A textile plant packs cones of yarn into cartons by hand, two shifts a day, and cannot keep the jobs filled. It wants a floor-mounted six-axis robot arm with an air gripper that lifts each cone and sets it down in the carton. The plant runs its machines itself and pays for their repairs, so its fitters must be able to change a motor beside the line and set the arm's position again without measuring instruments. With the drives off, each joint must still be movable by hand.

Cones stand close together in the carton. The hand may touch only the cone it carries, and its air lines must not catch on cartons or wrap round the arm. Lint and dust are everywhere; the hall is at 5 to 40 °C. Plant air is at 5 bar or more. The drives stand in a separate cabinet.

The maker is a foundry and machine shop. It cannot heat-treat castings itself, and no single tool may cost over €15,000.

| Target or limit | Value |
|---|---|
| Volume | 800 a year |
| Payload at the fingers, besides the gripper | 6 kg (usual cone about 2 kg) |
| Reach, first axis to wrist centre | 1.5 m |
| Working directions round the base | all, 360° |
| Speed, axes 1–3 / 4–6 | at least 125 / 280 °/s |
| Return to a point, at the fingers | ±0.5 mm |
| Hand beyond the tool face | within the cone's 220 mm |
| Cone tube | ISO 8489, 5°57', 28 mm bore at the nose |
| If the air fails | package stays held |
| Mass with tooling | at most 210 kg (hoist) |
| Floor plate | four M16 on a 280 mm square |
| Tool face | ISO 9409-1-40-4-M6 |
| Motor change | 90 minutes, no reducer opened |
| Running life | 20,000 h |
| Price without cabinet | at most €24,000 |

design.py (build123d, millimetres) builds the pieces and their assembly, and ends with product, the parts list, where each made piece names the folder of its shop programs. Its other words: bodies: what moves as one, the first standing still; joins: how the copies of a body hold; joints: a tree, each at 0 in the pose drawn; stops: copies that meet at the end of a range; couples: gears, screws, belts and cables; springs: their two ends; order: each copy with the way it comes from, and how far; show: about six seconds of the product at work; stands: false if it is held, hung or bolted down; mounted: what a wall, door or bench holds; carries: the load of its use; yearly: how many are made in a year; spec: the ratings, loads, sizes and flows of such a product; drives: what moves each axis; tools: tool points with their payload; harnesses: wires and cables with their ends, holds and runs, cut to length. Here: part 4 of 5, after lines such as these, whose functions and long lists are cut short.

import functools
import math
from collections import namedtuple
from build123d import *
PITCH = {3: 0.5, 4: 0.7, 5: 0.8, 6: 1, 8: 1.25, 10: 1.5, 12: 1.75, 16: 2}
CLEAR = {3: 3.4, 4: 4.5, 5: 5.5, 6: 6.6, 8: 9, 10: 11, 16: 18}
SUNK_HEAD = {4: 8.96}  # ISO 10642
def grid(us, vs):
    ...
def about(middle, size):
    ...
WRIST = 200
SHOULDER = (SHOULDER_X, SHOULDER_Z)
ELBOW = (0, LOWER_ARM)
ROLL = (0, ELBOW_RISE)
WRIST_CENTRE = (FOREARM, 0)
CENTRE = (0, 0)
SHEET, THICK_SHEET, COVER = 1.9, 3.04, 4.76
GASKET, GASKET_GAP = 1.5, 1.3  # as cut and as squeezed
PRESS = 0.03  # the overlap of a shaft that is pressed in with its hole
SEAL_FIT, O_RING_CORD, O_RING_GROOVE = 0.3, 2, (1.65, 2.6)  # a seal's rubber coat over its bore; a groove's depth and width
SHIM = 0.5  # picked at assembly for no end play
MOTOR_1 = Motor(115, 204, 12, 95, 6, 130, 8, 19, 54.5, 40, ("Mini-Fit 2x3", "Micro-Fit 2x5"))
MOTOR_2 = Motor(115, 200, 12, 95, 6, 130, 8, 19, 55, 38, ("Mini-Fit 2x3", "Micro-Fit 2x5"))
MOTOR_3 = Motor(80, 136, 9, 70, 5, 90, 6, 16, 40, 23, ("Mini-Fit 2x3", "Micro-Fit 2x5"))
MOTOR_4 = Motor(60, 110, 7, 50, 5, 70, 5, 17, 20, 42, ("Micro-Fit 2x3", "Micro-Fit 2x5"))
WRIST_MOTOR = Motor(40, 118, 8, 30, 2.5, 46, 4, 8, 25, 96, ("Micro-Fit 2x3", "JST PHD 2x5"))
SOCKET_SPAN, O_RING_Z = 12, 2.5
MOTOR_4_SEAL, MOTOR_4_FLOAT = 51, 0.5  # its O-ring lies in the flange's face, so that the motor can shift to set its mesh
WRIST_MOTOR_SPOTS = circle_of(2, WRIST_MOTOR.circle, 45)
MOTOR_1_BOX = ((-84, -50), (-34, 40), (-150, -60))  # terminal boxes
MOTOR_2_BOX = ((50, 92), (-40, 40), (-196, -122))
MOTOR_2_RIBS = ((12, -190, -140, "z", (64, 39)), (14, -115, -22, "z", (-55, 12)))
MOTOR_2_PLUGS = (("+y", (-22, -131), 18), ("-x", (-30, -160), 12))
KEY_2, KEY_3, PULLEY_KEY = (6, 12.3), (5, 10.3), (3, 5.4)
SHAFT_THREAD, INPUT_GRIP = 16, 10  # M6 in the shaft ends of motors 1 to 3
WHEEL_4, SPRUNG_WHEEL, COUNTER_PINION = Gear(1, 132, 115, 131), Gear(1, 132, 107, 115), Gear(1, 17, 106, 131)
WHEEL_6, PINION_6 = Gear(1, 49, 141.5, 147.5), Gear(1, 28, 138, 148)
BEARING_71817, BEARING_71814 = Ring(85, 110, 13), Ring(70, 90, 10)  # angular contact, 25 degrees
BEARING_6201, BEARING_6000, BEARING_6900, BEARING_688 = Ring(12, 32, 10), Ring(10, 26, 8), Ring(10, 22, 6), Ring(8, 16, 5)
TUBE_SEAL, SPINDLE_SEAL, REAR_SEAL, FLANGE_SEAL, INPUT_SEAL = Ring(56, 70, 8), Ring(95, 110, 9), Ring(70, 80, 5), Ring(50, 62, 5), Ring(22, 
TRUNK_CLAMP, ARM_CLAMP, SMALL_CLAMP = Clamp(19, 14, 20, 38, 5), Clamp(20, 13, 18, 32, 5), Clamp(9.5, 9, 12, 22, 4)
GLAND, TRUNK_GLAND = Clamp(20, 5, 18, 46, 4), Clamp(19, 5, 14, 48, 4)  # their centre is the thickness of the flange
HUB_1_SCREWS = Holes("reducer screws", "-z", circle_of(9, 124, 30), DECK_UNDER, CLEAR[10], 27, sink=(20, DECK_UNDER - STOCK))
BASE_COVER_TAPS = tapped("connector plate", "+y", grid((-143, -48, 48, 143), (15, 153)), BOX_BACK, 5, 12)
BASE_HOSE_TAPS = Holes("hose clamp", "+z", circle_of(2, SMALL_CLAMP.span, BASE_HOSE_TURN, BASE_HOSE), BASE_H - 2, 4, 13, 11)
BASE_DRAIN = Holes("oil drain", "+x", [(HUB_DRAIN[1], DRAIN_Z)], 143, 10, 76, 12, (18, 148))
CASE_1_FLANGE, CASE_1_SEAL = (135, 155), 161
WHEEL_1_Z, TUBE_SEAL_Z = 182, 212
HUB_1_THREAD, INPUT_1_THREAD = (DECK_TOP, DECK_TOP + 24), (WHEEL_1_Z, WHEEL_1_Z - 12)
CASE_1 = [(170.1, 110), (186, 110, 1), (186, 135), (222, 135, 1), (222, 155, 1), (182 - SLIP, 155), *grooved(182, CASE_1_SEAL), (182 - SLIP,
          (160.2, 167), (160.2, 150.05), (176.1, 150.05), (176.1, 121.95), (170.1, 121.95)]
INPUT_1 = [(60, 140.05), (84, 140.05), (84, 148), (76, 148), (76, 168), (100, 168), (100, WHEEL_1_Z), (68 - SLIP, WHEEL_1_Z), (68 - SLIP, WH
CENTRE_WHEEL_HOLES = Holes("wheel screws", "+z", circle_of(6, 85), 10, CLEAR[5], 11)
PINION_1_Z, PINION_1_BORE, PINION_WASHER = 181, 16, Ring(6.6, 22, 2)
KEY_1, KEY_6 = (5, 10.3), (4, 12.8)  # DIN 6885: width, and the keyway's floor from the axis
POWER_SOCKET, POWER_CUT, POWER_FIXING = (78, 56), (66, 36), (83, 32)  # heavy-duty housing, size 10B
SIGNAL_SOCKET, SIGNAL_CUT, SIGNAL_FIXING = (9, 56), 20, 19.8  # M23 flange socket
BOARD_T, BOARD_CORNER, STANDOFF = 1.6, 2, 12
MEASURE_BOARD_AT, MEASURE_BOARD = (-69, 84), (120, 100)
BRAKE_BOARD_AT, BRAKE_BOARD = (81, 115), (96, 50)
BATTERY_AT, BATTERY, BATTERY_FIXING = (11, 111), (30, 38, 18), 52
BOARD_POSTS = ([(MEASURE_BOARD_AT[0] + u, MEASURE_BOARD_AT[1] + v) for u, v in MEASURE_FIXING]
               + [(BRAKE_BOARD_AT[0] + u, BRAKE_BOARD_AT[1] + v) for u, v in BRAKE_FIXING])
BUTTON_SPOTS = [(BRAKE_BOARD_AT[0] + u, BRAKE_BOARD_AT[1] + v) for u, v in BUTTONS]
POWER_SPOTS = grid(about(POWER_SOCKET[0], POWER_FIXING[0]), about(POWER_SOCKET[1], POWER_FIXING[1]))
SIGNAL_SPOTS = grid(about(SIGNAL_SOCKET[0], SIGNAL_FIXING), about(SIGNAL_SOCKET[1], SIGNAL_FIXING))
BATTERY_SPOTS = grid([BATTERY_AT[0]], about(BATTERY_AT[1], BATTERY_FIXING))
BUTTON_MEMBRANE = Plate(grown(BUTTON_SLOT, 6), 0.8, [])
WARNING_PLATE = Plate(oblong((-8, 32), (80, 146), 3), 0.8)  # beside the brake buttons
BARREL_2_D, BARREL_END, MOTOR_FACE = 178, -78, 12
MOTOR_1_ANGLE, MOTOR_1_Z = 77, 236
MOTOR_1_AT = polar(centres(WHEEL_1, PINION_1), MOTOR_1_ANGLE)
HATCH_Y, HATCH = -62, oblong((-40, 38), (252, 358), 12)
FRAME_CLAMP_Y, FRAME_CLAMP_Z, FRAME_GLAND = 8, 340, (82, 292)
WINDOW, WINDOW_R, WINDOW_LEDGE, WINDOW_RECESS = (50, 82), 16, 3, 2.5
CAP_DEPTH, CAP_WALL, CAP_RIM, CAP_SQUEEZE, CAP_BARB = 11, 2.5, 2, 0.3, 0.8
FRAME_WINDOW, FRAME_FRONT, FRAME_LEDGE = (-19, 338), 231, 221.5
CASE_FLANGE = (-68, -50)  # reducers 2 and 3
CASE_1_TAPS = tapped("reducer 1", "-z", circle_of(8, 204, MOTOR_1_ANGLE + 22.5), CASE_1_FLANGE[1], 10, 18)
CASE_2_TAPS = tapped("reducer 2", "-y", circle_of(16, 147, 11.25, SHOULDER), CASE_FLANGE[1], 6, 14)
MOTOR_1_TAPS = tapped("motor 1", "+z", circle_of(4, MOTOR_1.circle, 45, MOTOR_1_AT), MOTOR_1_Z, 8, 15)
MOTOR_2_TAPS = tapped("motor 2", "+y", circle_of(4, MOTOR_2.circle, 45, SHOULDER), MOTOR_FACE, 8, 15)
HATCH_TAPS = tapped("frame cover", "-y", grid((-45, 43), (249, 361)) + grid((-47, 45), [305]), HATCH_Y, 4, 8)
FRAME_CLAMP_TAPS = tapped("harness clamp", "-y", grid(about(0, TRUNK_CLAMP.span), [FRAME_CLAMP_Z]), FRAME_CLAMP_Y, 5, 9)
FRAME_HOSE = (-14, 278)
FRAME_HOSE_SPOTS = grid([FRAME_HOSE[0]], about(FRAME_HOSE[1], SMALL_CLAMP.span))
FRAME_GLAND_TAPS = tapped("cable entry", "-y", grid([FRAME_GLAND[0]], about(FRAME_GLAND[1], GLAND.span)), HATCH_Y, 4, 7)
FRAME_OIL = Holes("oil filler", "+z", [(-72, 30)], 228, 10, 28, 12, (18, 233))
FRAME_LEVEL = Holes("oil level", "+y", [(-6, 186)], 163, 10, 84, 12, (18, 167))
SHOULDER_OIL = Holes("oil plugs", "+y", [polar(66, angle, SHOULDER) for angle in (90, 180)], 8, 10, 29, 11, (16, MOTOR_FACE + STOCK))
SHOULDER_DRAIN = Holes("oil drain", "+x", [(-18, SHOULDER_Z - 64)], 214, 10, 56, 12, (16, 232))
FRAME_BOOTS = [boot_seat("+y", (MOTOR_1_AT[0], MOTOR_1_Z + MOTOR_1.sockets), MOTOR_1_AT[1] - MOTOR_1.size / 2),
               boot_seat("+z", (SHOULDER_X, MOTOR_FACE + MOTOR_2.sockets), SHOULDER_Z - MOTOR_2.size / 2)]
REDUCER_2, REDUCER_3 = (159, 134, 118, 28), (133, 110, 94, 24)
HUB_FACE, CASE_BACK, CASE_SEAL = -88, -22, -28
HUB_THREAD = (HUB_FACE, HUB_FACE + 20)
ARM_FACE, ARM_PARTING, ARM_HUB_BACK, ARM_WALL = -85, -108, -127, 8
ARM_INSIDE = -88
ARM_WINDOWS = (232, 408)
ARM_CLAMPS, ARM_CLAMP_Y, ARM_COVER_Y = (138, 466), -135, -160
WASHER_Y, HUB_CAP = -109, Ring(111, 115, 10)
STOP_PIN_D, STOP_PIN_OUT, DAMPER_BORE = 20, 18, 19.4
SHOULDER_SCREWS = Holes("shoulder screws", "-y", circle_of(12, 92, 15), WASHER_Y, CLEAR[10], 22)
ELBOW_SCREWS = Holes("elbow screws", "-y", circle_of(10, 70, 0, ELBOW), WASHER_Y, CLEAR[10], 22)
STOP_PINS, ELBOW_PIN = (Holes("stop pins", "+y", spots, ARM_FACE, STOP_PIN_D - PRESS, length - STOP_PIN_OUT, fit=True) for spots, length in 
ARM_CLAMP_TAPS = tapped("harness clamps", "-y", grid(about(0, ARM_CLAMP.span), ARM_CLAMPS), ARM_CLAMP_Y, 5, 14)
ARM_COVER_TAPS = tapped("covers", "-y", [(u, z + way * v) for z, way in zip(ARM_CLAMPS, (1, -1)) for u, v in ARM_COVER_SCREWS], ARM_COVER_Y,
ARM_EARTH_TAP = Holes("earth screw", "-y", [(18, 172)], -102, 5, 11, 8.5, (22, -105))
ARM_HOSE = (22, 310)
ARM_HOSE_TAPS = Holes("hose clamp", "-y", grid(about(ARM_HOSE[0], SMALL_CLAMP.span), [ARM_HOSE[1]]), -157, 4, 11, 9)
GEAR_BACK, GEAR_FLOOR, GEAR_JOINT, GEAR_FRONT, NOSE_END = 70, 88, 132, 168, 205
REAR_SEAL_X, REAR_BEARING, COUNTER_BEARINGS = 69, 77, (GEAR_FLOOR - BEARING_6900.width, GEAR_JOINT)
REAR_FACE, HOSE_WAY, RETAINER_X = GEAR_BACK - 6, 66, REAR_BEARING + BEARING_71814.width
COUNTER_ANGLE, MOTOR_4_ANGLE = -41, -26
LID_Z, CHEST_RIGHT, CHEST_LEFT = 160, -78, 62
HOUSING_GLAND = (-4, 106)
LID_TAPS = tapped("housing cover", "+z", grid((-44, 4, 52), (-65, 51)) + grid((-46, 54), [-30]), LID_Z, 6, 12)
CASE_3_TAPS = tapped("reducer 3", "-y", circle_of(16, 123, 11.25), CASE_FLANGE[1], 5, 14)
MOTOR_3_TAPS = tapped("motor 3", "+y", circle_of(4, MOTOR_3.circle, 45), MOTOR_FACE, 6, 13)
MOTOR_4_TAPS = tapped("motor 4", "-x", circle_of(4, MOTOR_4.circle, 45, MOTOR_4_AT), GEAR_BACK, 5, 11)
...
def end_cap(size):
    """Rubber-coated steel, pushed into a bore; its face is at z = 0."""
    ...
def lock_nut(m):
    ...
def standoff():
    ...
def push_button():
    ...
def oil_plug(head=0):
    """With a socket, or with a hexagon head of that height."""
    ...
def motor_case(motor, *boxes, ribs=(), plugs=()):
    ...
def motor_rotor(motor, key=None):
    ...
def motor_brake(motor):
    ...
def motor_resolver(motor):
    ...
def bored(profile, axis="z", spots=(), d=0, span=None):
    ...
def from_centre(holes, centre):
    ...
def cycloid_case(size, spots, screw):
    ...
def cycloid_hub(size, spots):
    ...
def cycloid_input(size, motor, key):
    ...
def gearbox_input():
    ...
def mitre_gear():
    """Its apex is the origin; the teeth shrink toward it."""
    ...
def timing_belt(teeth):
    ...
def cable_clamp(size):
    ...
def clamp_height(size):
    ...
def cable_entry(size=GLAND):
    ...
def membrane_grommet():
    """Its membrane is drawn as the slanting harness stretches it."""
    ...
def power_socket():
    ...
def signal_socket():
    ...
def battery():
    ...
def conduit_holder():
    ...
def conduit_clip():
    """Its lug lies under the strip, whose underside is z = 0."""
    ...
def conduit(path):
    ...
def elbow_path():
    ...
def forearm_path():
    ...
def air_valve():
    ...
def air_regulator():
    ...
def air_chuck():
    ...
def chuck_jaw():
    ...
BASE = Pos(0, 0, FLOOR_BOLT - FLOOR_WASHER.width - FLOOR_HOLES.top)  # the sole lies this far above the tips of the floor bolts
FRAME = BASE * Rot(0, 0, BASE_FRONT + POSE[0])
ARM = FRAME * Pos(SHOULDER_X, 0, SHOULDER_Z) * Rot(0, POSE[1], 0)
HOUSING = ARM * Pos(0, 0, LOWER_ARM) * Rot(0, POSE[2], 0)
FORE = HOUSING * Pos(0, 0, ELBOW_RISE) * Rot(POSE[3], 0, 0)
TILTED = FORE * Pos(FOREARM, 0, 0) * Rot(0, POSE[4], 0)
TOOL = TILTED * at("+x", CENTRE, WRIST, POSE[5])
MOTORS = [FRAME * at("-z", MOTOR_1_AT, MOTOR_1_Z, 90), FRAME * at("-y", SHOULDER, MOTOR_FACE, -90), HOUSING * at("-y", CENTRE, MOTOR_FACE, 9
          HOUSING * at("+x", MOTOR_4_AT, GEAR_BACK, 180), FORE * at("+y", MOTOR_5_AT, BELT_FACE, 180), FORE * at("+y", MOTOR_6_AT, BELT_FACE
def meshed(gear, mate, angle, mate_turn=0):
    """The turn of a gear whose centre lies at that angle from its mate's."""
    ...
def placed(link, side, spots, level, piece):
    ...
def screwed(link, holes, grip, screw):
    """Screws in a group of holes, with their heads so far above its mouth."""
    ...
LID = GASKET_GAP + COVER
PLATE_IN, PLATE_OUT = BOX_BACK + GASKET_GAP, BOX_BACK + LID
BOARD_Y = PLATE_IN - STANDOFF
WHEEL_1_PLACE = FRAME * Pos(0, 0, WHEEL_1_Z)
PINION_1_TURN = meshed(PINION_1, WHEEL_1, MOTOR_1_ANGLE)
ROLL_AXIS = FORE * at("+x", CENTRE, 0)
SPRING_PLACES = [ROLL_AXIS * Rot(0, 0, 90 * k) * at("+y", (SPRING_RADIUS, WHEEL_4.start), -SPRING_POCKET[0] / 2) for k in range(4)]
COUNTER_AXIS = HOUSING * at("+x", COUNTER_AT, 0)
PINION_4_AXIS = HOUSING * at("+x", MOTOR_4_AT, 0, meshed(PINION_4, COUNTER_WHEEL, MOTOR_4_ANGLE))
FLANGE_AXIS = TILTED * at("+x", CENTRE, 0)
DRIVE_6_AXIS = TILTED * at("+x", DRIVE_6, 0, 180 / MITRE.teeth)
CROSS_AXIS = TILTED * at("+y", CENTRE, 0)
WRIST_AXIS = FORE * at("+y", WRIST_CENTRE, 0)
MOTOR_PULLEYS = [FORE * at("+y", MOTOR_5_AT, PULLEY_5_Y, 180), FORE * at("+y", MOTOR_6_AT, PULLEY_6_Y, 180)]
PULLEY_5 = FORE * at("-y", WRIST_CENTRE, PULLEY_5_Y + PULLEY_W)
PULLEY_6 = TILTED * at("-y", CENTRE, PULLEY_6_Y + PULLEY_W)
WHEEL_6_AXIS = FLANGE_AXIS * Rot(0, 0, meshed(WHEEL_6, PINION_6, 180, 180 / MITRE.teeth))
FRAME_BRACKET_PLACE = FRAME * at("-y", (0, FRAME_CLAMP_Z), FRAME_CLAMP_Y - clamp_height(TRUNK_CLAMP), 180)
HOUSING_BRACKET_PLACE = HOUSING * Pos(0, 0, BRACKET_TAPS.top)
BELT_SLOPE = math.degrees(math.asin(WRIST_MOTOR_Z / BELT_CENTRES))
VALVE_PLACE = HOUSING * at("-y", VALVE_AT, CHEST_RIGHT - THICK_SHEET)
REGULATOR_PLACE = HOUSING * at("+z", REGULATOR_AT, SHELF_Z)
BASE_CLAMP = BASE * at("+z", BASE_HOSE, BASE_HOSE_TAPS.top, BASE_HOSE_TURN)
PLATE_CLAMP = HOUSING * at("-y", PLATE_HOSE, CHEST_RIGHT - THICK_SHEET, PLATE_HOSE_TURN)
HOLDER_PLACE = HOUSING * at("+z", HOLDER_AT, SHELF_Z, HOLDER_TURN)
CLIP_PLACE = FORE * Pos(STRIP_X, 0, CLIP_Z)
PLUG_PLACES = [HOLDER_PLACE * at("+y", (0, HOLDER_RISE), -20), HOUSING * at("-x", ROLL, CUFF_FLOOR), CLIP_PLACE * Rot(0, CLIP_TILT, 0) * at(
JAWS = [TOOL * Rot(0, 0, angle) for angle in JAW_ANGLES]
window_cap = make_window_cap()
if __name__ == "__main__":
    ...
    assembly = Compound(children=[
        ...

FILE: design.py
        BASE * at("-y", CENTRE, PLATE_OUT) * make_connector_plate(),  # Connector plate-1
        *screwed(BASE, BASE_COVER_TAPS, LID, cap_screw(5, 16)),  # Connector plate screw
        BASE * at("-y", CENTRE, PLATE_OUT + BUTTON_MEMBRANE.t) * make_button_membrane(),  # Button membrane-1
        BASE * at("-y", CENTRE, PLATE_OUT + WARNING_PLATE.t) * sheet_piece(WARNING_PLATE),  # Warning plate-1
        BASE * at("+y", POWER_SOCKET, PLATE_OUT) * power_socket(),  # Power socket-1
        *placed(BASE, "+y", POWER_SPOTS, PLATE_OUT + 4, cap_screw(4, 8)),  # Power socket screw
        BASE * at("+y", SIGNAL_SOCKET, PLATE_OUT) * signal_socket(),  # Signal socket-1
        *placed(BASE, "+y", SIGNAL_SPOTS, PLATE_OUT + 3, cap_screw(3, 6)),  # Signal socket screw
        *placed(BASE, "-y", BOARD_POSTS, PLATE_IN, standoff()),  # Standoff
        *placed(BASE, "+y", BOARD_POSTS, PLATE_OUT, button_screw(3, 10)),  # Standoff screw
        BASE * at("-y", MEASURE_BOARD_AT, BOARD_Y) * make_measurement_board(),  # Measurement board-1
        BASE * at("+y", BRAKE_BOARD_AT, BOARD_Y - BOARD_T, 180) * make_brake_release_board(),  # Brake release board-1
        *placed(BASE, "+y", BUTTON_SPOTS, BOARD_Y, push_button()),  # Brake button
        *placed(BASE, "-y", BOARD_POSTS, BOARD_Y - BOARD_T, cap_screw(3, 6)),  # Board screw
        BASE * at("-y", BATTERY_AT, PLATE_IN) * battery(),  # Battery-1
        *placed(BASE, "-y", BATTERY_SPOTS, PLATE_IN - 3, cap_screw(3, 6)),  # Battery screw
        BASE_CLAMP * cable_clamp(SMALL_CLAMP),  # Small clamp-1
        *screwed(BASE, BASE_HOSE_TAPS, clamp_height(SMALL_CLAMP), cap_screw(4, 22)),  # Hose clamp screw
        FRAME * make_frame(),  # Frame-1
        FRAME * bored(CASE_1, "z", CASE_1_TAPS.spots, CLEAR[10], CASE_1_FLANGE),  # Axis 1 reducer case-1
        FRAME * Pos(0, 0, CASE_1_SEAL) * o_ring(179),  # Axis 1 reducer seal-1
        *screwed(FRAME, CASE_1_TAPS, CASE_1_FLANGE[1] - CASE_1_FLANGE[0], cap_screw(10, 35)),  # Frame screw
        FRAME * bored(INPUT_1, "z", CENTRE_WHEEL_HOLES.spots, 5, INPUT_1_THREAD),  # Axis 1 reducer input-1
        WHEEL_1_PLACE * make_centre_wheel(),  # Centre wheel-1
        *screwed(WHEEL_1_PLACE, CENTRE_WHEEL_HOLES, 0, cap_screw(5, 20)),  # Centre wheel screw
        FRAME * at("-z", CENTRE, TUBE_SEAL_Z) * lip_seal(TUBE_SEAL),  # Tube seal-1
        MOTORS[0] * motor_case(MOTOR_1, MOTOR_1_BOX),  # Axis 1 motor-1
        FRAME * at("-z", MOTOR_1_AT, MOTOR_1_Z, -PINION_1_TURN) * motor_rotor(MOTOR_1, KEY_1),  # Axis 1 rotor-1
        MOTORS[0] * motor_brake(MOTOR_1),  # Axis 1 brake-1
        MOTORS[0] * motor_resolver(MOTOR_1),  # Axis 1 resolver-1
        FRAME * at("+z", MOTOR_1_AT, PINION_1_Z, PINION_1_TURN) * make_axis_1_pinion(),  # Axis 1 pinion-1
        FRAME * at("-z", MOTOR_1_AT, PINION_1_Z) * ring(*PINION_WASHER),  # Pinion washer-1
        FRAME * at("-z", MOTOR_1_AT, PINION_1_Z - PINION_WASHER.width) * button_screw(6, 16),  # Pinion screw-1
        MOTORS[1] * motor_case(MOTOR_2, MOTOR_2_BOX, ribs=MOTOR_2_RIBS, plugs=MOTOR_2_PLUGS),  # Axis 2 motor-1
        MOTORS[1] * motor_rotor(MOTOR_2, KEY_2),  # Axis 2 rotor-1
        MOTORS[1] * motor_brake(MOTOR_2),  # Axis 2 brake-1
        MOTORS[1] * motor_resolver(MOTOR_2),  # Axis 2 resolver-1
        *[place * Pos(0, 0, O_RING_Z) * o_ring(92) for place in MOTORS[:2]],  # Large motor seal
        *screwed(FRAME, MOTOR_1_TAPS, MOTOR_1.flange, cap_screw(8, 25)),  # Axis 1 motor screw
        *screwed(FRAME, MOTOR_2_TAPS, MOTOR_2.flange, cap_screw(8, 25)),  # Axis 2 motor screw
        FRAME * at("+y", SHOULDER, 0) * cycloid_case(REDUCER_2, from_centre(CASE_2_TAPS, SHOULDER), 6),  # Axis 2 reducer case-1
        FRAME * at("+y", SHOULDER, CASE_SEAL) * o_ring(131),  # Axis 2 reducer seal-1
        MOTORS[1] * cycloid_input(REDUCER_2, MOTOR_2, KEY_2),  # Axis 2 reducer input-1
        MOTORS[1] * Pos(0, 0, MOTOR_2.reach + INPUT_GRIP) * cap_screw(6, 20),  # Input gear screw-1
        *screwed(FRAME, CASE_2_TAPS, CASE_FLANGE[1] - CASE_FLANGE[0], cap_screw(6, 30)),  # Axis 2 reducer screw
        FRAME * at("-y", SHOULDER, BARREL_END + 5) * v_ring(168),  # Shoulder V ring-1
        *screwed(FRAME, FRAME_OIL, 0, oil_plug()),  # Oil plug
        *screwed(FRAME, SHOULDER_OIL, 0, oil_plug()),  # Oil plug
        *screwed(FRAME, FRAME_LEVEL, 0, oil_plug(head=7)),  # Inspection plug
        FRAME * at("-y", (0, FRAME_CLAMP_Z), FRAME_CLAMP_Y) * cable_clamp(TRUNK_CLAMP),  # Trunk clamp-1
        FRAME_BRACKET_PLACE * make_frame_plug_bracket(),  # Frame plug bracket-1
        *screwed(FRAME, FRAME_CLAMP_TAPS, clamp_height(TRUNK_CLAMP) + SHEET, cap_screw(5, 35)),  # Clamp screw
        FRAME * at("-y", CENTRE, HATCH_Y) * make_frame_gasket(),  # Frame gasket-1
        FRAME * at("-y", CENTRE, HATCH_Y - GASKET_GAP) * make_frame_cover(),  # Frame cover-1
        *screwed(FRAME, HATCH_TAPS, LID, button_screw(4, 12)),  # Frame cover screw
        FRAME * at("-y", FRAME_GLAND, HATCH_Y, 90) * cable_entry(),  # Cable entry-1
        *screwed(FRAME, FRAME_GLAND_TAPS, GLAND.centre, cap_screw(4, 10)),  # Cable entry screw
        FRAME * at("+x", FRAME_WINDOW, FRAME_LEDGE + CAP_RIM) * window_cap,  # Window cap-1
        ARM * make_lower_arm(),  # Lower arm-1
        ARM * at("+y", CENTRE, 0) * cycloid_hub(REDUCER_2, SHOULDER_SCREWS.spots),  # Axis 2 reducer hub-1
        ARM * at("-y", CENTRE, WASHER_Y) * make_shoulder_washer(),  # Shoulder washer-1
        *screwed(ARM, SHOULDER_SCREWS, THICK_SHEET, cap_screw(10, 40)),  # Shoulder screw
        ARM * at("+y", ELBOW, 0) * cycloid_hub(REDUCER_3, from_centre(ELBOW_SCREWS, ELBOW)),  # Axis 3 reducer hub-1
        ARM * at("-y", ELBOW, WASHER_Y) * make_elbow_washer(),  # Elbow washer-1
        *screwed(ARM, ELBOW_SCREWS, THICK_SHEET, cap_screw(10, 40)),  # Elbow screw
        *placed(ARM, "-y", (CENTRE, ELBOW), ARM_HUB_BACK + 1, end_cap(HUB_CAP)),  # Hub cap
        *placed(ARM, "+y", grid([0], ARM_WINDOWS), ARM_INSIDE - WINDOW_RECESS + CAP_RIM, window_cap),  # Window cap
        *screwed(ARM, STOP_PINS, -STOP_PINS.depth, dowel(STOP_PIN_D, STOP_PINS.depth + STOP_PIN_OUT)),  # Stop pin
        *screwed(ARM, ELBOW_PIN, -ELBOW_PIN.depth, dowel(STOP_PIN_D, ELBOW_PIN.depth + STOP_PIN_OUT)),  # Elbow stop pin
        *placed(ARM, "+y", STOP_PINS.spots + ELBOW_PIN.spots, ARM_FACE, make_damper()),  # Damper
        *placed(ARM, "-y", grid([0], ARM_CLAMPS), ARM_CLAMP_Y, cable_clamp(ARM_CLAMP)),  # Arm clamp
        *[ARM * at("-y", (0, z), ARM_COVER_Y, turn) * make_arm_cover() for z, turn in zip(ARM_CLAMPS, (0, 180))],  # Arm cover
        *screwed(ARM, ARM_COVER_TAPS, SHEET, button_screw(4, 8)),  # Arm cover screw
        *screwed(ARM, ARM_CLAMP_TAPS, clamp_height(ARM_CLAMP) + SHEET, cap_screw(5, 35)),  # Clamp screw
        *screwed(ARM, ARM_EARTH_TAP, 0, ring(5.3, 10, 1)),  # Earth washer
        *screwed(ARM, ARM_EARTH_TAP, 1, cap_screw(5, 8)),  # Earth screw
        ARM * at("-y", ARM_HOSE, ARM_HOSE_TAPS.top) * cable_clamp(SMALL_CLAMP),  # Small clamp-2
        *screwed(ARM, ARM_HOSE_TAPS, clamp_height(SMALL_CLAMP), cap_screw(4, 22)),  # Hose clamp screw
        HOUSING * make_upper_arm_housing(),  # Upper arm housing-1
        HOUSING * at("+y", CENTRE, 0) * cycloid_case(REDUCER_3, CASE_3_TAPS.spots, 5),  # Axis 3 reducer case-1
        HOUSING * at("+y", CENTRE, CASE_SEAL) * o_ring(107),  # Axis 3 reducer seal-1
        MOTORS[2] * cycloid_input(REDUCER_3, MOTOR_3, KEY_3),  # Axis 3 reducer input-1
        MOTORS[2] * Pos(0, 0, MOTOR_3.reach + INPUT_GRIP) * cap_screw(6, 20),  # Input gear screw-2
        *screwed(HOUSING, CASE_3_TAPS, CASE_FLANGE[1] - CASE_FLANGE[0], cap_screw(5, 30)),  # Axis 3 reducer screw
        HOUSING * at("-y", CENTRE, BARREL_END + 5) * v_ring(142),  # Elbow V ring-1
        MOTORS[2] * motor_case(MOTOR_3),  # Axis 3 motor-1
        MOTORS[2] * motor_rotor(MOTOR_3, KEY_3),  # Axis 3 rotor-1
        MOTORS[2] * motor_brake(MOTOR_3),  # Axis 3 brake-1
        MOTORS[2] * motor_resolver(MOTOR_3),  # Axis 3 resolver-1
        MOTORS[2] * Pos(0, 0, O_RING_Z) * o_ring(67),  # Axis 3 motor seal-1
        *screwed(HOUSING, MOTOR_3_TAPS, MOTOR_3.flange, cap_screw(6, 20)),  # Axis 3 motor screw
        MOTORS[3] * motor_case(MOTOR_4),  # Axis 4 motor-1
        PINION_4_AXIS * Pos(0, 0, GEAR_BACK) * motor_rotor(MOTOR_4),  # Axis 4 rotor-1
        MOTORS[3] * motor_brake(MOTOR_4),  # Axis 4 brake-1
        MOTORS[3] * motor_resolver(MOTOR_4),  # Axis 4 resolver-1
        MOTORS[3] * Pos(0, 0, -O_RING_GROOVE[0] / 2) * o_ring(MOTOR_4_SEAL),  # Axis 4 motor seal-1
        *screwed(HOUSING, MOTOR_4_TAPS, MOTOR_4.flange, cap_screw(5, 16)),  # Axis 4 motor screw
        *[boot for link, seats in ((FRAME, FRAME_BOOTS), (HOUSING, HOUSING_BOOTS)) for seat in seats for boot in screwed(link, seat, 0, make_lead_boot())],  # Lead boot
        PINION_4_AXIS * make_axis_4_pinion(),  # Axis 4 pinion-1
        *screwed(PINION_4_AXIS, PINION_PIN, -PINION_PIN.depth, ring(1.8, PINION_PIN.d + PRESS, PINION_PIN.depth)),  # Pinion pin
        COUNTER_AXIS * make_counter_wheel(),  # Counter wheel-1
        COUNTER_AXIS * Rot(0, 0, meshed(COUNTER_PINION, WHEEL_4, COUNTER_ANGLE)) * make_countershaft(),  # Countershaft-1
        COUNTER_AXIS * Pos(0, 0, COUNTER_BEARINGS[0]) * inner_ring(BEARING_6900),  # Countershaft bearing inner-1
        COUNTER_AXIS * Pos(0, 0, COUNTER_BEARINGS[1]) * inner_ring(BEARING_6201),  # Front countershaft bearing inner-1
        ROLL_AXIS * Pos(0, 0, REAR_BEARING) * inner_ring(BEARING_71814),  # Rear spindle bearing inner-1
        ROLL_AXIS * Pos(0, 0, NOSE_BEARING) * inner_ring(BEARING_71817),  # Front spindle bearing inner-1
        COUNTER_AXIS * Pos(0, 0, COUNTER_BEARINGS[0]) * outer_ring(BEARING_6900),  # Countershaft bearing outer-1
        COUNTER_AXIS * Pos(0, 0, COUNTER_BEARINGS[1]) * outer_ring(BEARING_6201),  # Front countershaft bearing outer-1
        ROLL_AXIS * Pos(0, 0, REAR_BEARING) * outer_ring(BEARING_71814),  # Rear spindle bearing outer-1
        ROLL_AXIS * Pos(0, 0, NOSE_BEARING) * outer_ring(BEARING_71817),  # Front spindle bearing outer-1
        HOUSING * at("+x", ROLL, REAR_SEAL_X) * lip_seal(REAR_SEAL),  # Rear spindle seal-1
        HOUSING * at("+x", ROLL, RETAINER_X) * make_bearing_retainer(),  # Bearing retainer-1
        *screwed(HOUSING, RETAINER_SCREWS, (SUNK_HEAD[4] - RETAINER_SCREWS.countersink) / 2, countersunk_screw(4, 25)),  # Retainer screw
        COUNTER_AXIS * Pos(0, 0, COUNTER_SHIM_X) * shim(26, BEARING_6201),  # Countershaft shim-1
        HOUSING * make_gear_cover(),  # Gear cover-1
        *screwed(HOUSING, GEAR_DOWELS, -8, dowel(6, 16)),  # Cover dowel
        *screwed(HOUSING, GEAR_COVER_SCREWS, 0, cap_screw(6, 30)),  # Gear cover screw
        HOUSING * at("-x", ROLL, NOSE_END) * lip_seal(SPINDLE_SEAL),  # Spindle seal-1
        *screwed(HOUSING, HOUSING_OIL, 0, oil_plug()),  # Oil plug
        *screwed(HOUSING, ELBOW_OIL, 0, oil_plug()),  # Oil plug
        *screwed(FRAME, SHOULDER_DRAIN, 0, oil_plug()),  # Oil plug
        *screwed(BASE, BASE_DRAIN, 0, oil_plug()),  # Oil plug
        *screwed(HOUSING, COVER_DRAIN, 0, oil_plug()),  # Oil plug
        HOUSING_BRACKET_PLACE * make_housing_plug_bracket(),  # Housing plug bracket-1
        *screwed(HOUSING, BRACKET_TAPS, SHEET, button_screw(4, 8)),  # Plug bracket screw
        HOUSING * Pos(0, 0, LID_Z) * make_housing_gasket(),  # Housing gasket-1
        HOUSING * Pos(0, 0, LID_Z + GASKET_GAP) * make_housing_cover(),  # Housing cover-1
        HOUSING * Pos(0, 0, LID_Z + GASKET_GAP) * membrane_grommet(),  # Cable grommet-1
        HOUSING * Pos(0, 0, LID_Z + LID) * make_cable_hood(),  # Cable hood-1
        *placed(HOUSING, "+z", CABLE_HOOD_SPOTS, LID_Z + LID + CABLE_HOOD_EAR, button_screw(4, 8)),  # Cable hood screw
        HOUSING * at("+x", ROLL, BORE_CAP_X) * make_bore_cap(),  # Bore cap-1
        *placed(HOUSING, "-x", BORE_CAP_TAPS.spots, BORE_CAP_X - BORE_CAP_T, button_screw(4, 10)),  # Bore cap screw
        *screwed(HOUSING, LID_TAPS, LID, button_screw(6, 16)),  # Housing cover screw
        HOUSING * at("+z", (ROLL_CLAMP_X, 0), LID_Z + LID, 90) * cable_clamp(SMALL_CLAMP),  # Small clamp-3
        *placed(HOUSING, "+z", ROLL_CLAMP_SPOTS, LID_Z + LID + clamp_height(SMALL_CLAMP), button_screw(4, 20)),  # Small clamp screw
        HOUSING * at("-y", HOUSING_GLAND, CHEST_RIGHT) * cable_entry(),  # Cable entry-2
        *screwed(HOUSING, HOUSING_GLAND_TAPS, GLAND.centre, cap_screw(4, 10)),  # Cable entry screw
        HOUSING * at("-y", CENTRE, CHEST_RIGHT) * make_hose_plate(),  # Hose plate-1
        *screwed(HOUSING, EQUIPMENT_TAPS, THICK_SHEET, cap_screw(8, 12)),  # Hose plate screw
        HOLDER_PLACE * conduit_holder(),  # Conduit holder-1
        HOUSING * conduit(elbow_path()),  # Elbow conduit-1
        FORE * conduit(forearm_path()),  # Forearm conduit-1
        FORE * Plane(CONDUIT_TAIL[-1], z_dir=TAIL_HEADING).location * lathe_piece(END_CUFF),  # Conduit end cuff-1
        ROLL_AXIS * lathe_piece(SWIVEL_CUFF),  # Swivel cuff-1
        ROLL_AXIS * lathe_piece(SWIVEL_BUSH),  # Swivel bush-1
        *[place * ring(*CONDUIT_PLUG) for place in PLUG_PLACES],  # Conduit plug
        PLATE_CLAMP * cable_clamp(SMALL_CLAMP),  # Small clamp-4
        *placed(HOUSING, "-y", PLATE_HOSE_SPOTS, CHEST_RIGHT - THICK_SHEET - clamp_height(SMALL_CLAMP), button_screw(4, 25)),  # Plate clamp screw
        *placed(HOUSING, "+y", PLATE_HOSE_SPOTS, CHEST_RIGHT, lock_nut(4)),  # Plate clamp nut

        FRAME * at("-y", FRAME_HOSE, HATCH_Y - LID, 90) * cable_clamp(SMALL_CLAMP),  # Small clamp-5
        *placed(FRAME, "-y", FRAME_HOSE_SPOTS, HATCH_Y - LID - clamp_height(SMALL_CLAMP), button_screw(4, 20)),  # Small clamp screw
        REGULATOR_PLACE * air_regulator(),  # Air regulator-1
        *placed(HOUSING, "-z", HOLDER_SPOTS + REGULATOR_SPOTS, SHELF_Z - THICK_SHEET, cap_screw(4, 8)),  # Shelf screw
        VALVE_PLACE * air_valve(),  # Air valve-1
        *placed(HOUSING, "+y", VALVE_SPOTS, CHEST_RIGHT, button_screw(4, 10)),  # Valve screw
        FORE * make_forearm(),  # Forearm-1
        ROLL_AXIS * make_spindle(),  # Spindle-1
        ROLL_AXIS * Rot(0, 0, -WHEEL_4_TWIST) * make_spindle_wheel(),  # Spindle wheel-1
        *screwed(ROLL_AXIS, SPINDLE_WHEEL_HOLES, 0, cap_screw(5, 20)),  # Spindle wheel screw
        ROLL_AXIS * Rot(0, 0, WHEEL_4_TWIST) * make_sprung_wheel(),  # Sprung wheel-1
        *[place * make_wheel_spring() for place in SPRING_PLACES],  # Wheel spring
        ROLL_AXIS * Pos(0, 0, SPINDLE_GROOVES[0].start) * circlip(SPINDLE_GROOVES[0]),  # Spindle circlip-1
        ROLL_AXIS * Pos(0, 0, SPINDLE_GROOVES[1].start) * circlip(SPINDLE_GROOVES[1]),  # Wheel circlip-1
        ROLL_AXIS * make_preload_sleeve(),  # Preload sleeve-1
        ROLL_AXIS * Pos(0, 0, SPINDLE_SHIM_X - O_RING_GROOVE[1] / 2) * o_ring(85),  # Sleeve seal-1
        ROLL_AXIS * Pos(0, 0, SPINDLE_SHIM_X) * ring(85.1, SPINDLE_SEAL.bore, SHIM),  # Spindle shim-1
        *screwed(FORE, FOREARM_SCREWS, 0, cap_screw(5, 25)),  # Forearm screw
        ROLL_AXIS * Pos(0, 0, LINER_START) * make_hose_liner(),  # Hose liner-1
        ROLL_AXIS * make_hose_mouth(),  # Hose mouth-1
        *screwed(ROLL_AXIS, MOUTH_SCREWS, 0, button_screw(4, 12)),  # Hose mouth screw
        FORE * at("-y", CENTRE, ROOT_RIGHT) * make_forearm_cover(),  # Forearm cover-1
        *screwed(FORE, ROOT_COVER_TAPS, SHEET, button_screw(4, 8)),  # Forearm cover screw
        *[place * motor_case(WRIST_MOTOR) for place in MOTORS[4:]],  # Wrist motor
        *[place * motor_rotor(WRIST_MOTOR, PULLEY_KEY) for place in MOTORS[4:]],  # Wrist rotor
        *[place * motor_brake(WRIST_MOTOR) for place in MOTORS[4:]],  # Wrist brake
        *[place * motor_resolver(WRIST_MOTOR) for place in MOTORS[4:]],  # Wrist resolver
        *[place * make_motor_plate() for place in MOTORS[4:]],  # Motor plate
        *[screw for place in MOTORS[4:] for screw in placed(place, "+z", WRIST_MOTOR_SPOTS, THICK_SHEET, button_screw(4, 10))],  # Wrist motor screw
        *screwed(FORE, MOTOR_PLATE_TAPS, THICK_SHEET, cap_screw(4, 10)),  # Motor plate screw
        *[place * make_motor_pulley() for place in MOTOR_PULLEYS],  # Motor pulley
        PULLEY_5 * make_axis_5_pulley(),  # Axis 5 pulley-1
        PULLEY_6 * make_motor_pulley(),  # Axis 6 pulley-1
        *[place * Pos(0, 0, PULLEY_TEETH_END) * make_small_pulley_flange() for place in (*MOTOR_PULLEYS, PULLEY_6)],  # Small pulley flange
        PULLEY_5 * Pos(0, 0, PULLEY_TEETH_END) * make_large_pulley_flange(),  # Large pulley flange-1
        *[place * at("+x", (0, SET_SCREW_Z), PULLEY_KEY[1] - 0.2 + 6) * set_screw(3, 6) for place in (*MOTOR_PULLEYS, PULLEY_6)],  # Pulley screw
        *screwed(PULLEY_5, PULLEY_SCREWS, 0, cap_screw(3, 12)),  # Axis 5 pulley screw
        FORE * at("+y", MOTOR_5_AT, PULLEY_5_Y + (PULLEY_W - BELT_WIDTH) / 2, -BELT_SLOPE) * timing_belt(LARGE_TEETH),  # Timing belt-1
        FORE * at("+y", MOTOR_6_AT, PULLEY_6_Y + (PULLEY_W - BELT_WIDTH) / 2, BELT_SLOPE) * timing_belt(SMALL_TEETH),  # Axis 6 belt-1
        WRIST_AXIS * bored(CASE_5, "z", from_centre(CASE_5_TAPS, WRIST_CENTRE), CLEAR[3], CASE_5_FLANGE),  # Axis 5 reducer case-1
        WRIST_AXIS * bored(INPUT_5, "z", PULLEY_SCREWS.spots, 3, INPUT_5_THREAD),  # Wave generator-1
        *screwed(FORE, CASE_5_TAPS, CASE_5_FLANGE[1] - CASE_5_FLANGE[0], cap_screw(3, 12)),  # Axis 5 reducer screw
        FORE * make_belt_cover(),  # Belt cover-1
        *screwed(FORE, BELT_COVER_SCREWS, 0, cap_screw(4, 25)),  # Belt cover screw
        FORE * at("-y", CENTRE, STRIP_Y) * make_hose_strip(),  # Hose strip-1
        *screwed(FORE, STRIP_TAPS, COVER, button_screw(6, 12)),  # Hose strip screw
        CLIP_PLACE * conduit_clip(),  # Conduit clip-1
        *placed(CLIP_PLACE, "+z", grid([0], CLIP_SCREWS), COVER, button_screw(4, 12)),  # Conduit clip screw
        TILTED * make_tilt_housing(),  # Tilt housing-1
        CROSS_AXIS * bored(HUB_5, "z", HUB_5_SCREWS.spots, 4, HUB_5_THREAD),  # Axis 5 reducer hub-1
        *screwed(TILTED, HUB_5_SCREWS, 0, cap_screw(4, 16)),  # Tilt screw
        CROSS_AXIS * make_cross_shaft(),  # Cross shaft-1
        CROSS_AXIS * at("+x", (0, PULLEY_6_Y + 5), KEYSEAT.floor) * parallel_key(PULLEY_KEY[0], 8),  # Cross shaft key-1
        *[CROSS_AXIS * Pos(0, 0, y) * inner_ring(BEARING_688) for y in CROSS_BEARINGS],  # Cross shaft bearing inner
        *[CROSS_AXIS * Pos(0, 0, y) * outer_ring(BEARING_688) for y in CROSS_BEARINGS],  # Cross shaft bearing outer
        CROSS_AXIS * Pos(0, 0, DRIVE_6_Y) * mitre_gear(),  # Mitre gear-1
        DRIVE_6_AXIS * mitre_gear(),  # Mitre gear-2
        DRIVE_6_AXIS * make_drive_shaft(),  # Drive shaft-1
        DRIVE_6_AXIS * Pos(0, 0, DRIVE_BEARINGS[0]) * inner_ring(BEARING_6900),  # Rear drive bearing inner-1
        DRIVE_6_AXIS * Pos(0, 0, DRIVE_BEARINGS[0]) * outer_ring(BEARING_6900),  # Rear drive bearing outer-1
        DRIVE_6_AXIS * Pos(0, 0, DRIVE_BEARINGS[1]) * inner_ring(BEARING_6000),  # Front drive bearing inner-1
        DRIVE_6_AXIS * Pos(0, 0, DRIVE_BEARINGS[1]) * outer_ring(BEARING_6000),  # Front drive bearing outer-1
        DRIVE_6_AXIS * Pos(0, 0, NECK_END - DRIVE_WASHER.width) * make_drive_bearing_washer(),  # Drive bearing washer-1
        *[DRIVE_6_AXIS * Pos(0, 0, x) * shim(19, BEARING_6000) for x in DRIVE_SHIMS],  # Drive shim
        DRIVE_6_AXIS * at("+x", (0, PINION_6.start + 5), KEYSEAT.floor) * parallel_key(PULLEY_KEY[0], 8),  # Drive shaft key-1
        DRIVE_6_AXIS * make_axis_6_pinion(),  # Axis 6 pinion-1
        WHEEL_6_AXIS * make_axis_6_wheel(),  # Axis 6 wheel-1
        WHEEL_6_AXIS * gearbox_input(),  # Axis 6 gearbox input-1
        FLANGE_AXIS * bored(CASE_6, "z", CASE_6_TAPS.spots, CLEAR[3], CASE_6_FLANGE),  # Axis 6 gearbox-1
        TOOL * Pos(0, 0, -WRIST) * bored(HUB_6, "z", FLANGE_SCREWS.spots, 3, HUB_6_THREAD),  # Axis 6 gearbox output-1
        FLANGE_AXIS * Pos(0, 0, NECK_END) * lip_seal(INPUT_SEAL),  # Input seal-1
        TILTED * at("-y", CENTRE, TILT_RIGHT) * end_cap(TILT_CAP),  # Tilt cap-1
        TILTED * at("+y", CENTRE, TILT_LEFT) * make_wrist_damper(),  # Wrist damper-1
        *screwed(TILTED, WRIST_DAMPER_TAPS, 0, ring(*DAMPER_SLEEVE)),  # Wrist damper sleeve
        *screwed(TILTED, WRIST_DAMPER_TAPS, DAMPER_SLEEVE.width, ring(4.3, 9, 0.8)),  # Wrist damper washer
        *screwed(TILTED, WRIST_DAMPER_TAPS, DAMPER_SLEEVE.width + 0.8, button_screw(4, 12)),  # Wrist damper screw
        *screwed(TILTED, NECK_DOWELS, -6, dowel(3, 12)),  # Head dowel
        TILTED * make_wrist_head(),  # Wrist head-1
        *screwed(TILTED, HEAD_SCREWS, 0, cap_screw(4, 30)),  # Wrist head screw
        FLANGE_AXIS * make_bearing_cap(),  # Bearing cap-1
        *screwed(FLANGE_AXIS, CAP_SCREWS, 0, cap_screw(3, 35)),  # Bearing cap screw
        TILTED * at("-x", CENTRE, CAP_END) * lip_seal(FLANGE_SEAL),  # Flange seal-1
        TOOL * make_tool_flange(),  # Tool flange-1
        *screwed(TOOL, FLANGE_SCREWS, 0, cap_screw(3, 10)),  # Tool flange screw
        *screwed(TOOL, TOOL_PIN, -7, dowel(6, 14)),  # Tool pin
        TOOL * make_gripper_adapter(),  # Gripper adapter-1
        *screwed(TOOL, ADAPTER_SCREWS, 0, cap_screw(6, 70)),  # Tool screw
        TOOL * air_chuck(),  # Air chuck-1
        *screwed(TOOL, CHUCK_SCREWS, 0, cap_screw(5, 55)),  # Chuck screw
        *placed(TOOL, "-z", CHUCK_HOLES.spots, ADAPTER_WAIST.end, lock_nut(5)),  # Chuck nut
        *[place * chuck_jaw() for place in JAWS],  # Chuck jaw
        *[place * make_finger() for place in JAWS],  # Finger
        *[screw for place in JAWS for screw in screwed(place, FINGER_SCREWS[0], 0, cap_screw(4, 16))],  # Finger screw
        *[screw for place in JAWS for screw in screwed(place, FINGER_SCREWS[1], 0, cap_screw(4, 35))],  # Long finger screw
        TOOL * lathe_piece(YARN_CONE),  # Yarn cone-1
    ])


# ---------------------------------------------------------------- the pieces
ORANGE, BLACK = "#f0761a paint", "black plastic"
IRON, CAST_ALUMINIUM, GEAR_STEEL, SHAFT_STEEL = "cast iron", "aluminium A356", "case-hardening steel 16MnCr5", "alloy steel 42CrMo4"
MADE = [
    (IRON, ORANGE, "Base"),
    ("ductile iron", ORANGE, "Frame"),
    # The links are used in temper T6: a heat treater takes the raw castings (540 C, quench, 155 C for 4 h), as no step here treats A356.
    (CAST_ALUMINIUM, ORANGE, "Lower arm, Upper arm housing, Gear cover, Forearm, Belt cover, Tilt housing"),
    ("aluminium 6061-T6", ORANGE, "Wrist head, Bearing cap"),
    ("aluminium 6061-T6", "aluminium", "Motor pulley, Axis 5 pulley, Axis 6 pulley, Gripper adapter, Hose liner, Hose mouth"),
    (GEAR_STEEL, "steel", "Centre wheel, Axis 1 pinion, Spindle wheel, Sprung wheel, Countershaft, Counter wheel, Axis 4 pinion, Axis 6 pinion, Axis 6 wheel"),
    (SHAFT_STEEL, "steel", "Spindle, Preload sleeve, Cross shaft, Drive shaft, Tool flange, Stop dog, Finger"),
    ("spring steel", "steel", "Wheel spring"),
    ("steel C45", "steel", "Cable tube"),
    ("steel DC01", ORANGE, "Connector plate, Frame cover, Housing cover, Forearm cover, Arm cover"),
    ("steel DC01", "zinc steel", "Small pulley flange, Large pulley flange, Frame plug bracket, Housing plug bracket"),
    ("structural steel S355", "zinc steel", "Shoulder washer, Elbow washer, Motor plate, Hose strip"),
    ("structural steel S355", "steel", "Bearing retainer, Drive bearing washer"),
    ("aluminium 5052-H32", "aluminium", "Hose plate"),
    ("rubber NBR", "black rubber", "Base gasket, Frame gasket, Housing gasket, Button membrane, Window cap, Wrist damper, Lead boot, Bore cap"),
    ("rubber NBR", "#f0761a plastic", "Cable hood"),
    ("rubber NBR", "#d9b25a plastic", "Damper, Stop buffer"),
    ("FR4", "green plastic", "Measurement board, Brake release board")]
STANDARD = {
    "ISO4762 M16x40": "Floor bolt", "ISO7089 M16": "Floor washer", "ISO7089 M5": "Earth washer",
    "ISO4762 M10x40": "Base screw, Shoulder screw, Elbow screw", "ISO4762 M10x35": "Frame screw",
    "ISO4762 M8x25": "Axis 1 motor screw, Axis 2 motor screw", "ISO4762 M8x12": "Hose plate screw",
    "ISO4762 M6x70": "Tool screw", "ISO4762 M6x30": "Axis 2 reducer screw, Gear cover screw", "ISO4762 M6x20": "Axis 3 motor screw, Input gear screw",
    "ISO4762 M5x55": "Chuck screw", "ISO7040 M5": "Chuck nut", "ISO4762 M5x35": "Clamp screw", "ISO4762 M5x30": "Axis 3 reducer screw", "ISO4762 M5x25": "Forearm screw",
    "ISO4762 M5x20": "Centre wheel screw, Spindle wheel screw", "ISO4762 M5x16": "Axis 4 motor screw, Connector plate screw", "ISO4762 M5x8": "Earth screw", "ISO10642 M4x25": "Retainer screw",
    "ISO4762 M4x35": "Long finger screw", "ISO4762 M4x30": "Wrist head screw", "ISO4762 M4x25": "Belt cover screw", "ISO4762 M4x22": "Hose clamp screw", "ISO4762 M4x16": "Tilt screw, Finger screw",
    "ISO4762 M4x12": "Trunk entry screw", "ISO4762 M4x10": "Cable entry screw, Motor plate screw", "ISO4762 M4x8": "Power socket screw, Shelf screw",
    "ISO4762 M3x35": "Bearing cap screw", "ISO4762 M3x12": "Axis 5 reducer screw, Axis 5 pulley screw", "ISO4762 M3x10": "Tool flange screw",
    "ISO4762 M3x6": "Signal socket screw, Board screw, Battery screw",
    "ISO7380 M6x16": "Pinion screw, Housing cover screw", "ISO7380 M6x12": "Hose strip screw", "ISO7380 M4x25": "Plate clamp screw", "ISO10511 M4": "Plate clamp nut",
    "ISO7380 M4x12": "Frame cover screw, Conduit clip screw, Wrist damper screw, Hose mouth screw", "ISO7380 M4x10": "Valve screw, Wrist motor screw, Bore cap screw", "ISO7089 M4": "Wrist damper washer",
    "ISO7380 M4x20": "Small clamp screw", "ISO7380 M4x8": "Forearm cover screw, Arm cover screw, Cable hood screw, Plug bracket screw", "ISO7380 M3x10": "Standoff screw", "ISO4026 M3x6": "Pulley screw",
    "ISO2338 20x60": "Stop pin", "ISO2338 20x40": "Elbow stop pin", "ISO2338 3x12": "Head dowel", "ISO2338 6x16": "Cover dowel", "ISO2338 6x14": "Tool pin",
    "ORING 179x2": "Axis 1 reducer seal", "ORING 131x2": "Axis 2 reducer seal", "ORING 107x2": "Axis 3 reducer seal", "ORING 56x2": "Tube foot seal",
    "ORING 92x2": "Large motor seal", "ORING 85x2": "Sleeve seal", "ORING 67x2": "Axis 3 motor seal", "ORING 51x2": "Axis 4 motor seal", "ORING 8x2": "Drain seal",
    "BEARING 6201": "Front countershaft bearing inner, Front countershaft bearing outer",
    "BEARING 6900": "Countershaft bearing inner, Countershaft bearing outer, Rear drive bearing inner, Rear drive bearing outer",
    "BEARING 6000": "Front drive bearing inner, Front drive bearing outer", "BEARING 688": "Cross shaft bearing inner, Cross shaft bearing outer"}


def threads(m, spots, span):
    return [{"male": False, "d": m, "pitch": PITCH[m], "from": [*spot, span[0]], "to": [*spot, span[1]]} for spot in spots]


def unit(sold_as, *parts, material="steel"):
    """A bought unit; each of its parts is (name, grams, finish, tapped holes)."""
    return {name: {"bought": sold_as, "grams": grams, "material": material, "finish": more[0] if more else "steel", **({"threads": more[1]} if more[1:] else {})}
            for name, grams, *more in parts}


def servo(name, sold_as, grams, case=(ORANGE,), rotor=()):
    return unit(f"AC servo motor 230 V {sold_as} with brake and resolver", (f"{name} motor", 0.7 * grams, *case), (f"{name} rotor", 0.23 * grams, *rotor),
                (f"{name} brake", 0.06 * grams, "blackened steel"), (f"{name} resolver", 0.01 * grams, "copper"))


def tapped_shaft(motor):
    return "steel", threads(6, [CENTRE], (motor.reach, motor.reach - SHAFT_THREAD))


def spindle_bearing(name, number, grams):
    return unit(f"angular contact ball bearing {number} AC", (f"{name} inner", 0.4 * grams), (f"{name} outer", 0.6 * grams))


def rubber(sold_as, name, grams, finish="black rubber"):
    return unit(sold_as, (name, grams, finish), material="rubber NBR")


PLUG_THREAD = [{"male": True, "d": 10, "pitch": PITCH[10], "from": [0, 0, 0], "to": [0, 0, -8]}]
PIECES = {
    **{name: {"folder": name.lower().replace(" ", "_"), "material": material, "finish": finish} for material, finish, names in MADE for name in names.split(", ")},
    **{name: {"bought": standard, **({"finish": "blackened steel"} if standard.startswith(("ISO4762", "ISO7089 M16")) else {})} for standard, names in STANDARD.items() for name in names.split(", ")},
    **servo("Axis 1", "1.3 kW 4.1 N m, flying leads,", 7500, rotor=tapped_shaft(MOTOR_1)), **servo("Axis 2", "1.7 kW 5.4 N m, flying leads,", 8200, rotor=tapped_shaft(MOTOR_2)),
    **servo("Axis 3", "750 W 2.4 N m, flying leads,", 3200, rotor=tapped_shaft(MOTOR_3)), **servo("Axis 4", "400 W 1.27 N m, flying leads, shaft end bored 10,", 1600),
    **servo("Wrist", "150 W 0.48 N m, to 7000 rpm,", 750, (BLACK, threads(4, WRIST_MOTOR_SPOTS, (0, -WRIST_MOTOR.flange)))),
    **unit("hollow cycloidal reducer size 50C, ratio 32.54, 490 N m", ("Axis 1 reducer hub", 10000, "steel", threads(10, HUB_1_SCREWS.spots, HUB_1_THREAD)), ("Axis 1 reducer case", 3700),
           ("Axis 1 reducer input", 900, "steel", threads(5, CENTRE_WHEEL_HOLES.spots, INPUT_1_THREAD))),
    **unit("cycloidal reducer size DA25, ratio 119, 571 N m at 15 rpm", ("Axis 2 reducer hub", 4200, "steel", threads(10, SHOULDER_SCREWS.spots, HUB_THREAD)), ("Axis 2 reducer case", 1900),
           ("Axis 2 reducer input", 200)),
    **unit("cycloidal reducer size 25N, ratio 126, 245 N m", ("Axis 3 reducer hub", 2400, "steel", threads(10, from_centre(ELBOW_SCREWS, ELBOW), HUB_THREAD)), ("Axis 3 reducer case", 1300),
           ("Axis 3 reducer input", 140)),
    **unit("hollow strain wave reducer size 20, ratio 80, 44 N m", ("Axis 5 reducer hub", 520, "steel", threads(4, HUB_5_SCREWS.spots, HUB_5_THREAD)), ("Axis 5 reducer case", 270),
           ("Wave generator", 130, "steel", threads(3, PULLEY_SCREWS.spots, INPUT_5_THREAD))),
    **unit("hollow strain wave reducer size 17, ratio 50, 21 N m", ("Axis 6 gearbox output", 380, "steel", threads(3, FLANGE_SCREWS.spots, HUB_6_THREAD)), ("Axis 6 gearbox", 190),
           ("Axis 6 gearbox input", 100)),
    **unit("case-hardened mitre gear module 1, 20 teeth, without hub, bore 6 with a flat", ("Mitre gear", 8)),
    **unit("washer DIN 440, 6.6x22x2", ("Pinion washer", 5)), **unit("spacer sleeve 4.3x7x4", ("Wrist damper sleeve", 0.8)),
    **unit("spring pin ISO 8752 3x16", ("Pinion pin", 0.6)), **unit("parallel key DIN 6885 A 3x3x8", ("Cross shaft key", 0.5)),
    **unit("parallel key DIN 6885 A 3x3x8", ("Drive shaft key", 0.5)), **unit("hardened and ground shaft 20x240", ("Stop rod", 590)),
    **unit("shim ring 85x95x0.5", ("Spindle shim", 5.5)), **unit("shim ring 26x32x0.5", ("Countershaft shim", 1)), **unit("shim ring DIN 988 19x26x0.5", ("Drive shim", 1)),
    **spindle_bearing("Rear spindle bearing", 71814, 140), **spindle_bearing("Front spindle bearing", 71817, 270),
    **unit("circlip DIN 471 70x2.5", ("Spindle circlip", 22), material="spring steel"), **unit("circlip DIN 471 75x2.5", ("Wheel circlip", 24), material="spring steel"),
    **rubber("shaft seal 56x70x8", "Tube seal", 18), **rubber("shaft seal 50x62x5", "Flange seal", 9), **rubber("shaft seal 22x32x4", "Input seal", 3),
    **rubber("shaft seal 95x110x9", "Spindle seal", 30), **rubber("shaft seal 70x80x5", "Rear spindle seal", 10),
    **rubber("slim V-ring seal for a seat of 168", "Shoulder V ring", 22), **rubber("slim V-ring seal for a seat of 142", "Elbow V ring", 18),
    **rubber("sealing cap 115x10, rubber-coated steel", "Hub cap", 90, ORANGE), **rubber("sealing cap 75x5, rubber-coated steel", "Tilt cap", 35, ORANGE),
    **rubber("protective hose 30x24, 1 m", "Elbow conduit", 280), **rubber("protective hose 30x24, 0.65 m", "Forearm conduit", 200),
    **rubber("hose insert 24 for two tubes", "Conduit plug", 6), **rubber("membrane grommet for a slot 22x34", "Cable grommet", 8),
    **rubber("timing belt HTD 890-5M-6", "Timing belt", 20), **rubber("timing belt HTD 875-5M-6", "Axis 6 belt", 20), **rubber("end cuff for hose 30", "Conduit end cuff", 6),
    **unit("swivel fitting for hose 30, with a locking cuff", ("Swivel cuff", 18, BLACK), ("Swivel bush", 9, BLACK), material="PA6"),
    **unit("screw plug M10 with sealing ring", ("Oil plug", 8, "steel", PLUG_THREAD)), **unit("hexagon head screw plug M10 with sealing ring", ("Inspection plug", 14, "blackened steel", PLUG_THREAD)),
    **unit("hexagon spacer M3x12", ("Standoff", 2, "brass", threads(3, [CENTRE], (0, STANDOFF))), material="brass C360"),
    **unit("split flanged cable gland 19", ("Trunk entry", 16, BLACK), material="PA6"),
    **unit("split cable clamp 19", ("Trunk clamp", 22, BLACK), material="PA6"), **unit("split clamp for conduit 16", ("Arm clamp", 16, BLACK), material="PA6"),
    **unit("split cable clamp 9.5", ("Small clamp", 5, BLACK), material="PA6"), **unit("split flanged gland for conduit 16", ("Cable entry", 12, BLACK), material="PA6"),
    **unit("heavy-duty panel socket size 10B, 42 poles, modular, 16 A contacts for motors 1 and 2", ("Power socket", 190, "grey paint"), material="aluminium A380"),
    **unit("M23 panel socket, 12 poles", ("Signal socket", 45, "chrome"), material="zinc"),
    **unit("lithium battery pack 3.6 V in a case, with fuse and lead", ("Battery", 40, "#2a58a8 plastic"), material="ABS"),
    **unit("printed warning plate 40x66: ARM DROPS when brake 2 or 3 is released or that motor is off. First carry it by hoist, in a sling round the root of the forearm",
           ("Warning plate", 2, "#f5c400 plastic"), material="ABS"),
    **unit("upright push button switch MEC 5GTH9 with cap, one make contact, 24 V DC 50 mA, travel 1", ("Brake button", 2, BLACK), material="PA6"),
    **unit("conduit holder 30 with brass inserts", ("Conduit holder", 60, BLACK, threads(4, grid(about(0, HOLDER_SPAN), [0]), (0, 7))), material="PA6"),
    **unit("conduit clip 30 with brass inserts", ("Conduit clip", 25, BLACK, threads(4, grid([0], CLIP_SCREWS), (0, -8))), material="PA6"),
    **unit("5/2 solenoid air valve 24 V with push-in fittings", ("Air valve", 120, "aluminium", threads(4, grid([0], about(0, VALVE_SPAN)), (0, 10))), material="aluminium 6061-T6"),
    **unit("miniature air regulator with push-in fittings", ("Air regulator", 45, "white plastic", threads(4, grid(about(0, REGULATOR_SPAN), [0]), (0, 7))), material="aluminium 6061-T6"),
    **unit("pneumatic cylinder with three gripping jaws, 76 across, piston 50, stroke 6, 200 N a jaw at 4 bar, sprung outward with 60 N a jaw, with a pilot-operated check valve and hand vent on its ports", ("Air chuck", 610, "#55524c paint"),
           ("Chuck jaw", 30, "blackened steel", threads(4, JAW_SPOTS, (JAW_END, JAW_END - 10)))),
    "Yarn cone": {"bought": "cone of cotton yarn on a card tube", "material": "fabric", "finish": "#f2efe6 fabric", "grams": 1900, "prop": True}}
PIECES["Axis 5 pulley"]["set"] = PIECES["Motor pulley"]["set"] = True
PIECES["Spindle circlip"]["flexible"] = PIECES["Wheel circlip"]["flexible"] = True
PIECES["Axis 6 pulley"] = PIECES["Motor pulley"]


def copies(text):
    """ "Pin, Screw 1-4, Nut 2" gives Pin-1, Screw-1 to Screw-4 and Nut-2."""
    names = []
    for item in text.split(", "):
        name, _, numbers = item.rpartition(" ") if item[-1].isdigit() else (item, "", "1")
        first, _, last = numbers.partition("-")
        names += [f"{name}-{k}" for k in range(int(first), int(last or first) + 1)]
    return names


def stator(name, number=1):
    return f"{name} motor {number}, {name} brake {number}, {name} resolver {number}"


BODIES = {
    "base": "Base",
    "frame": f"Frame, Axis 1 reducer case, Frame screw 1-8, Tube seal, {stator('Axis 1')}, {stator('Axis 2')}, Large motor seal 1-2, Axis 1 motor screw 1-4, Axis 2 motor screw 1-4, "
             "Axis 2 reducer case, Axis 2 reducer screw 1-16, Shoulder V ring, Oil plug 1-3, Trunk clamp, Clamp screw 1-2, Frame gasket, Frame cover, Frame cover screw 1-6, Cable entry, "
             "Cable entry screw 1-2, Window cap, Small clamp 5, Small clamp screw 3-4, Axis 1 reducer seal, Axis 2 reducer seal, Oil plug 8, Inspection plug, Lead boot 1-2, Frame plug bracket",
    "lower arm": "Lower arm, Axis 2 reducer hub, Shoulder washer, Shoulder screw 1-12, Axis 3 reducer hub, Elbow washer, Elbow screw 1-10, Hub cap 1-2, Window cap 2-3, Damper 1-3, "
                 "Stop pin 1-2, Elbow stop pin, Arm cover 1-2, Arm cover screw 1-4, Earth washer 2, Earth screw 2, Arm clamp 1-2, Clamp screw 3-6, Small clamp 2, Hose clamp screw 3-4",
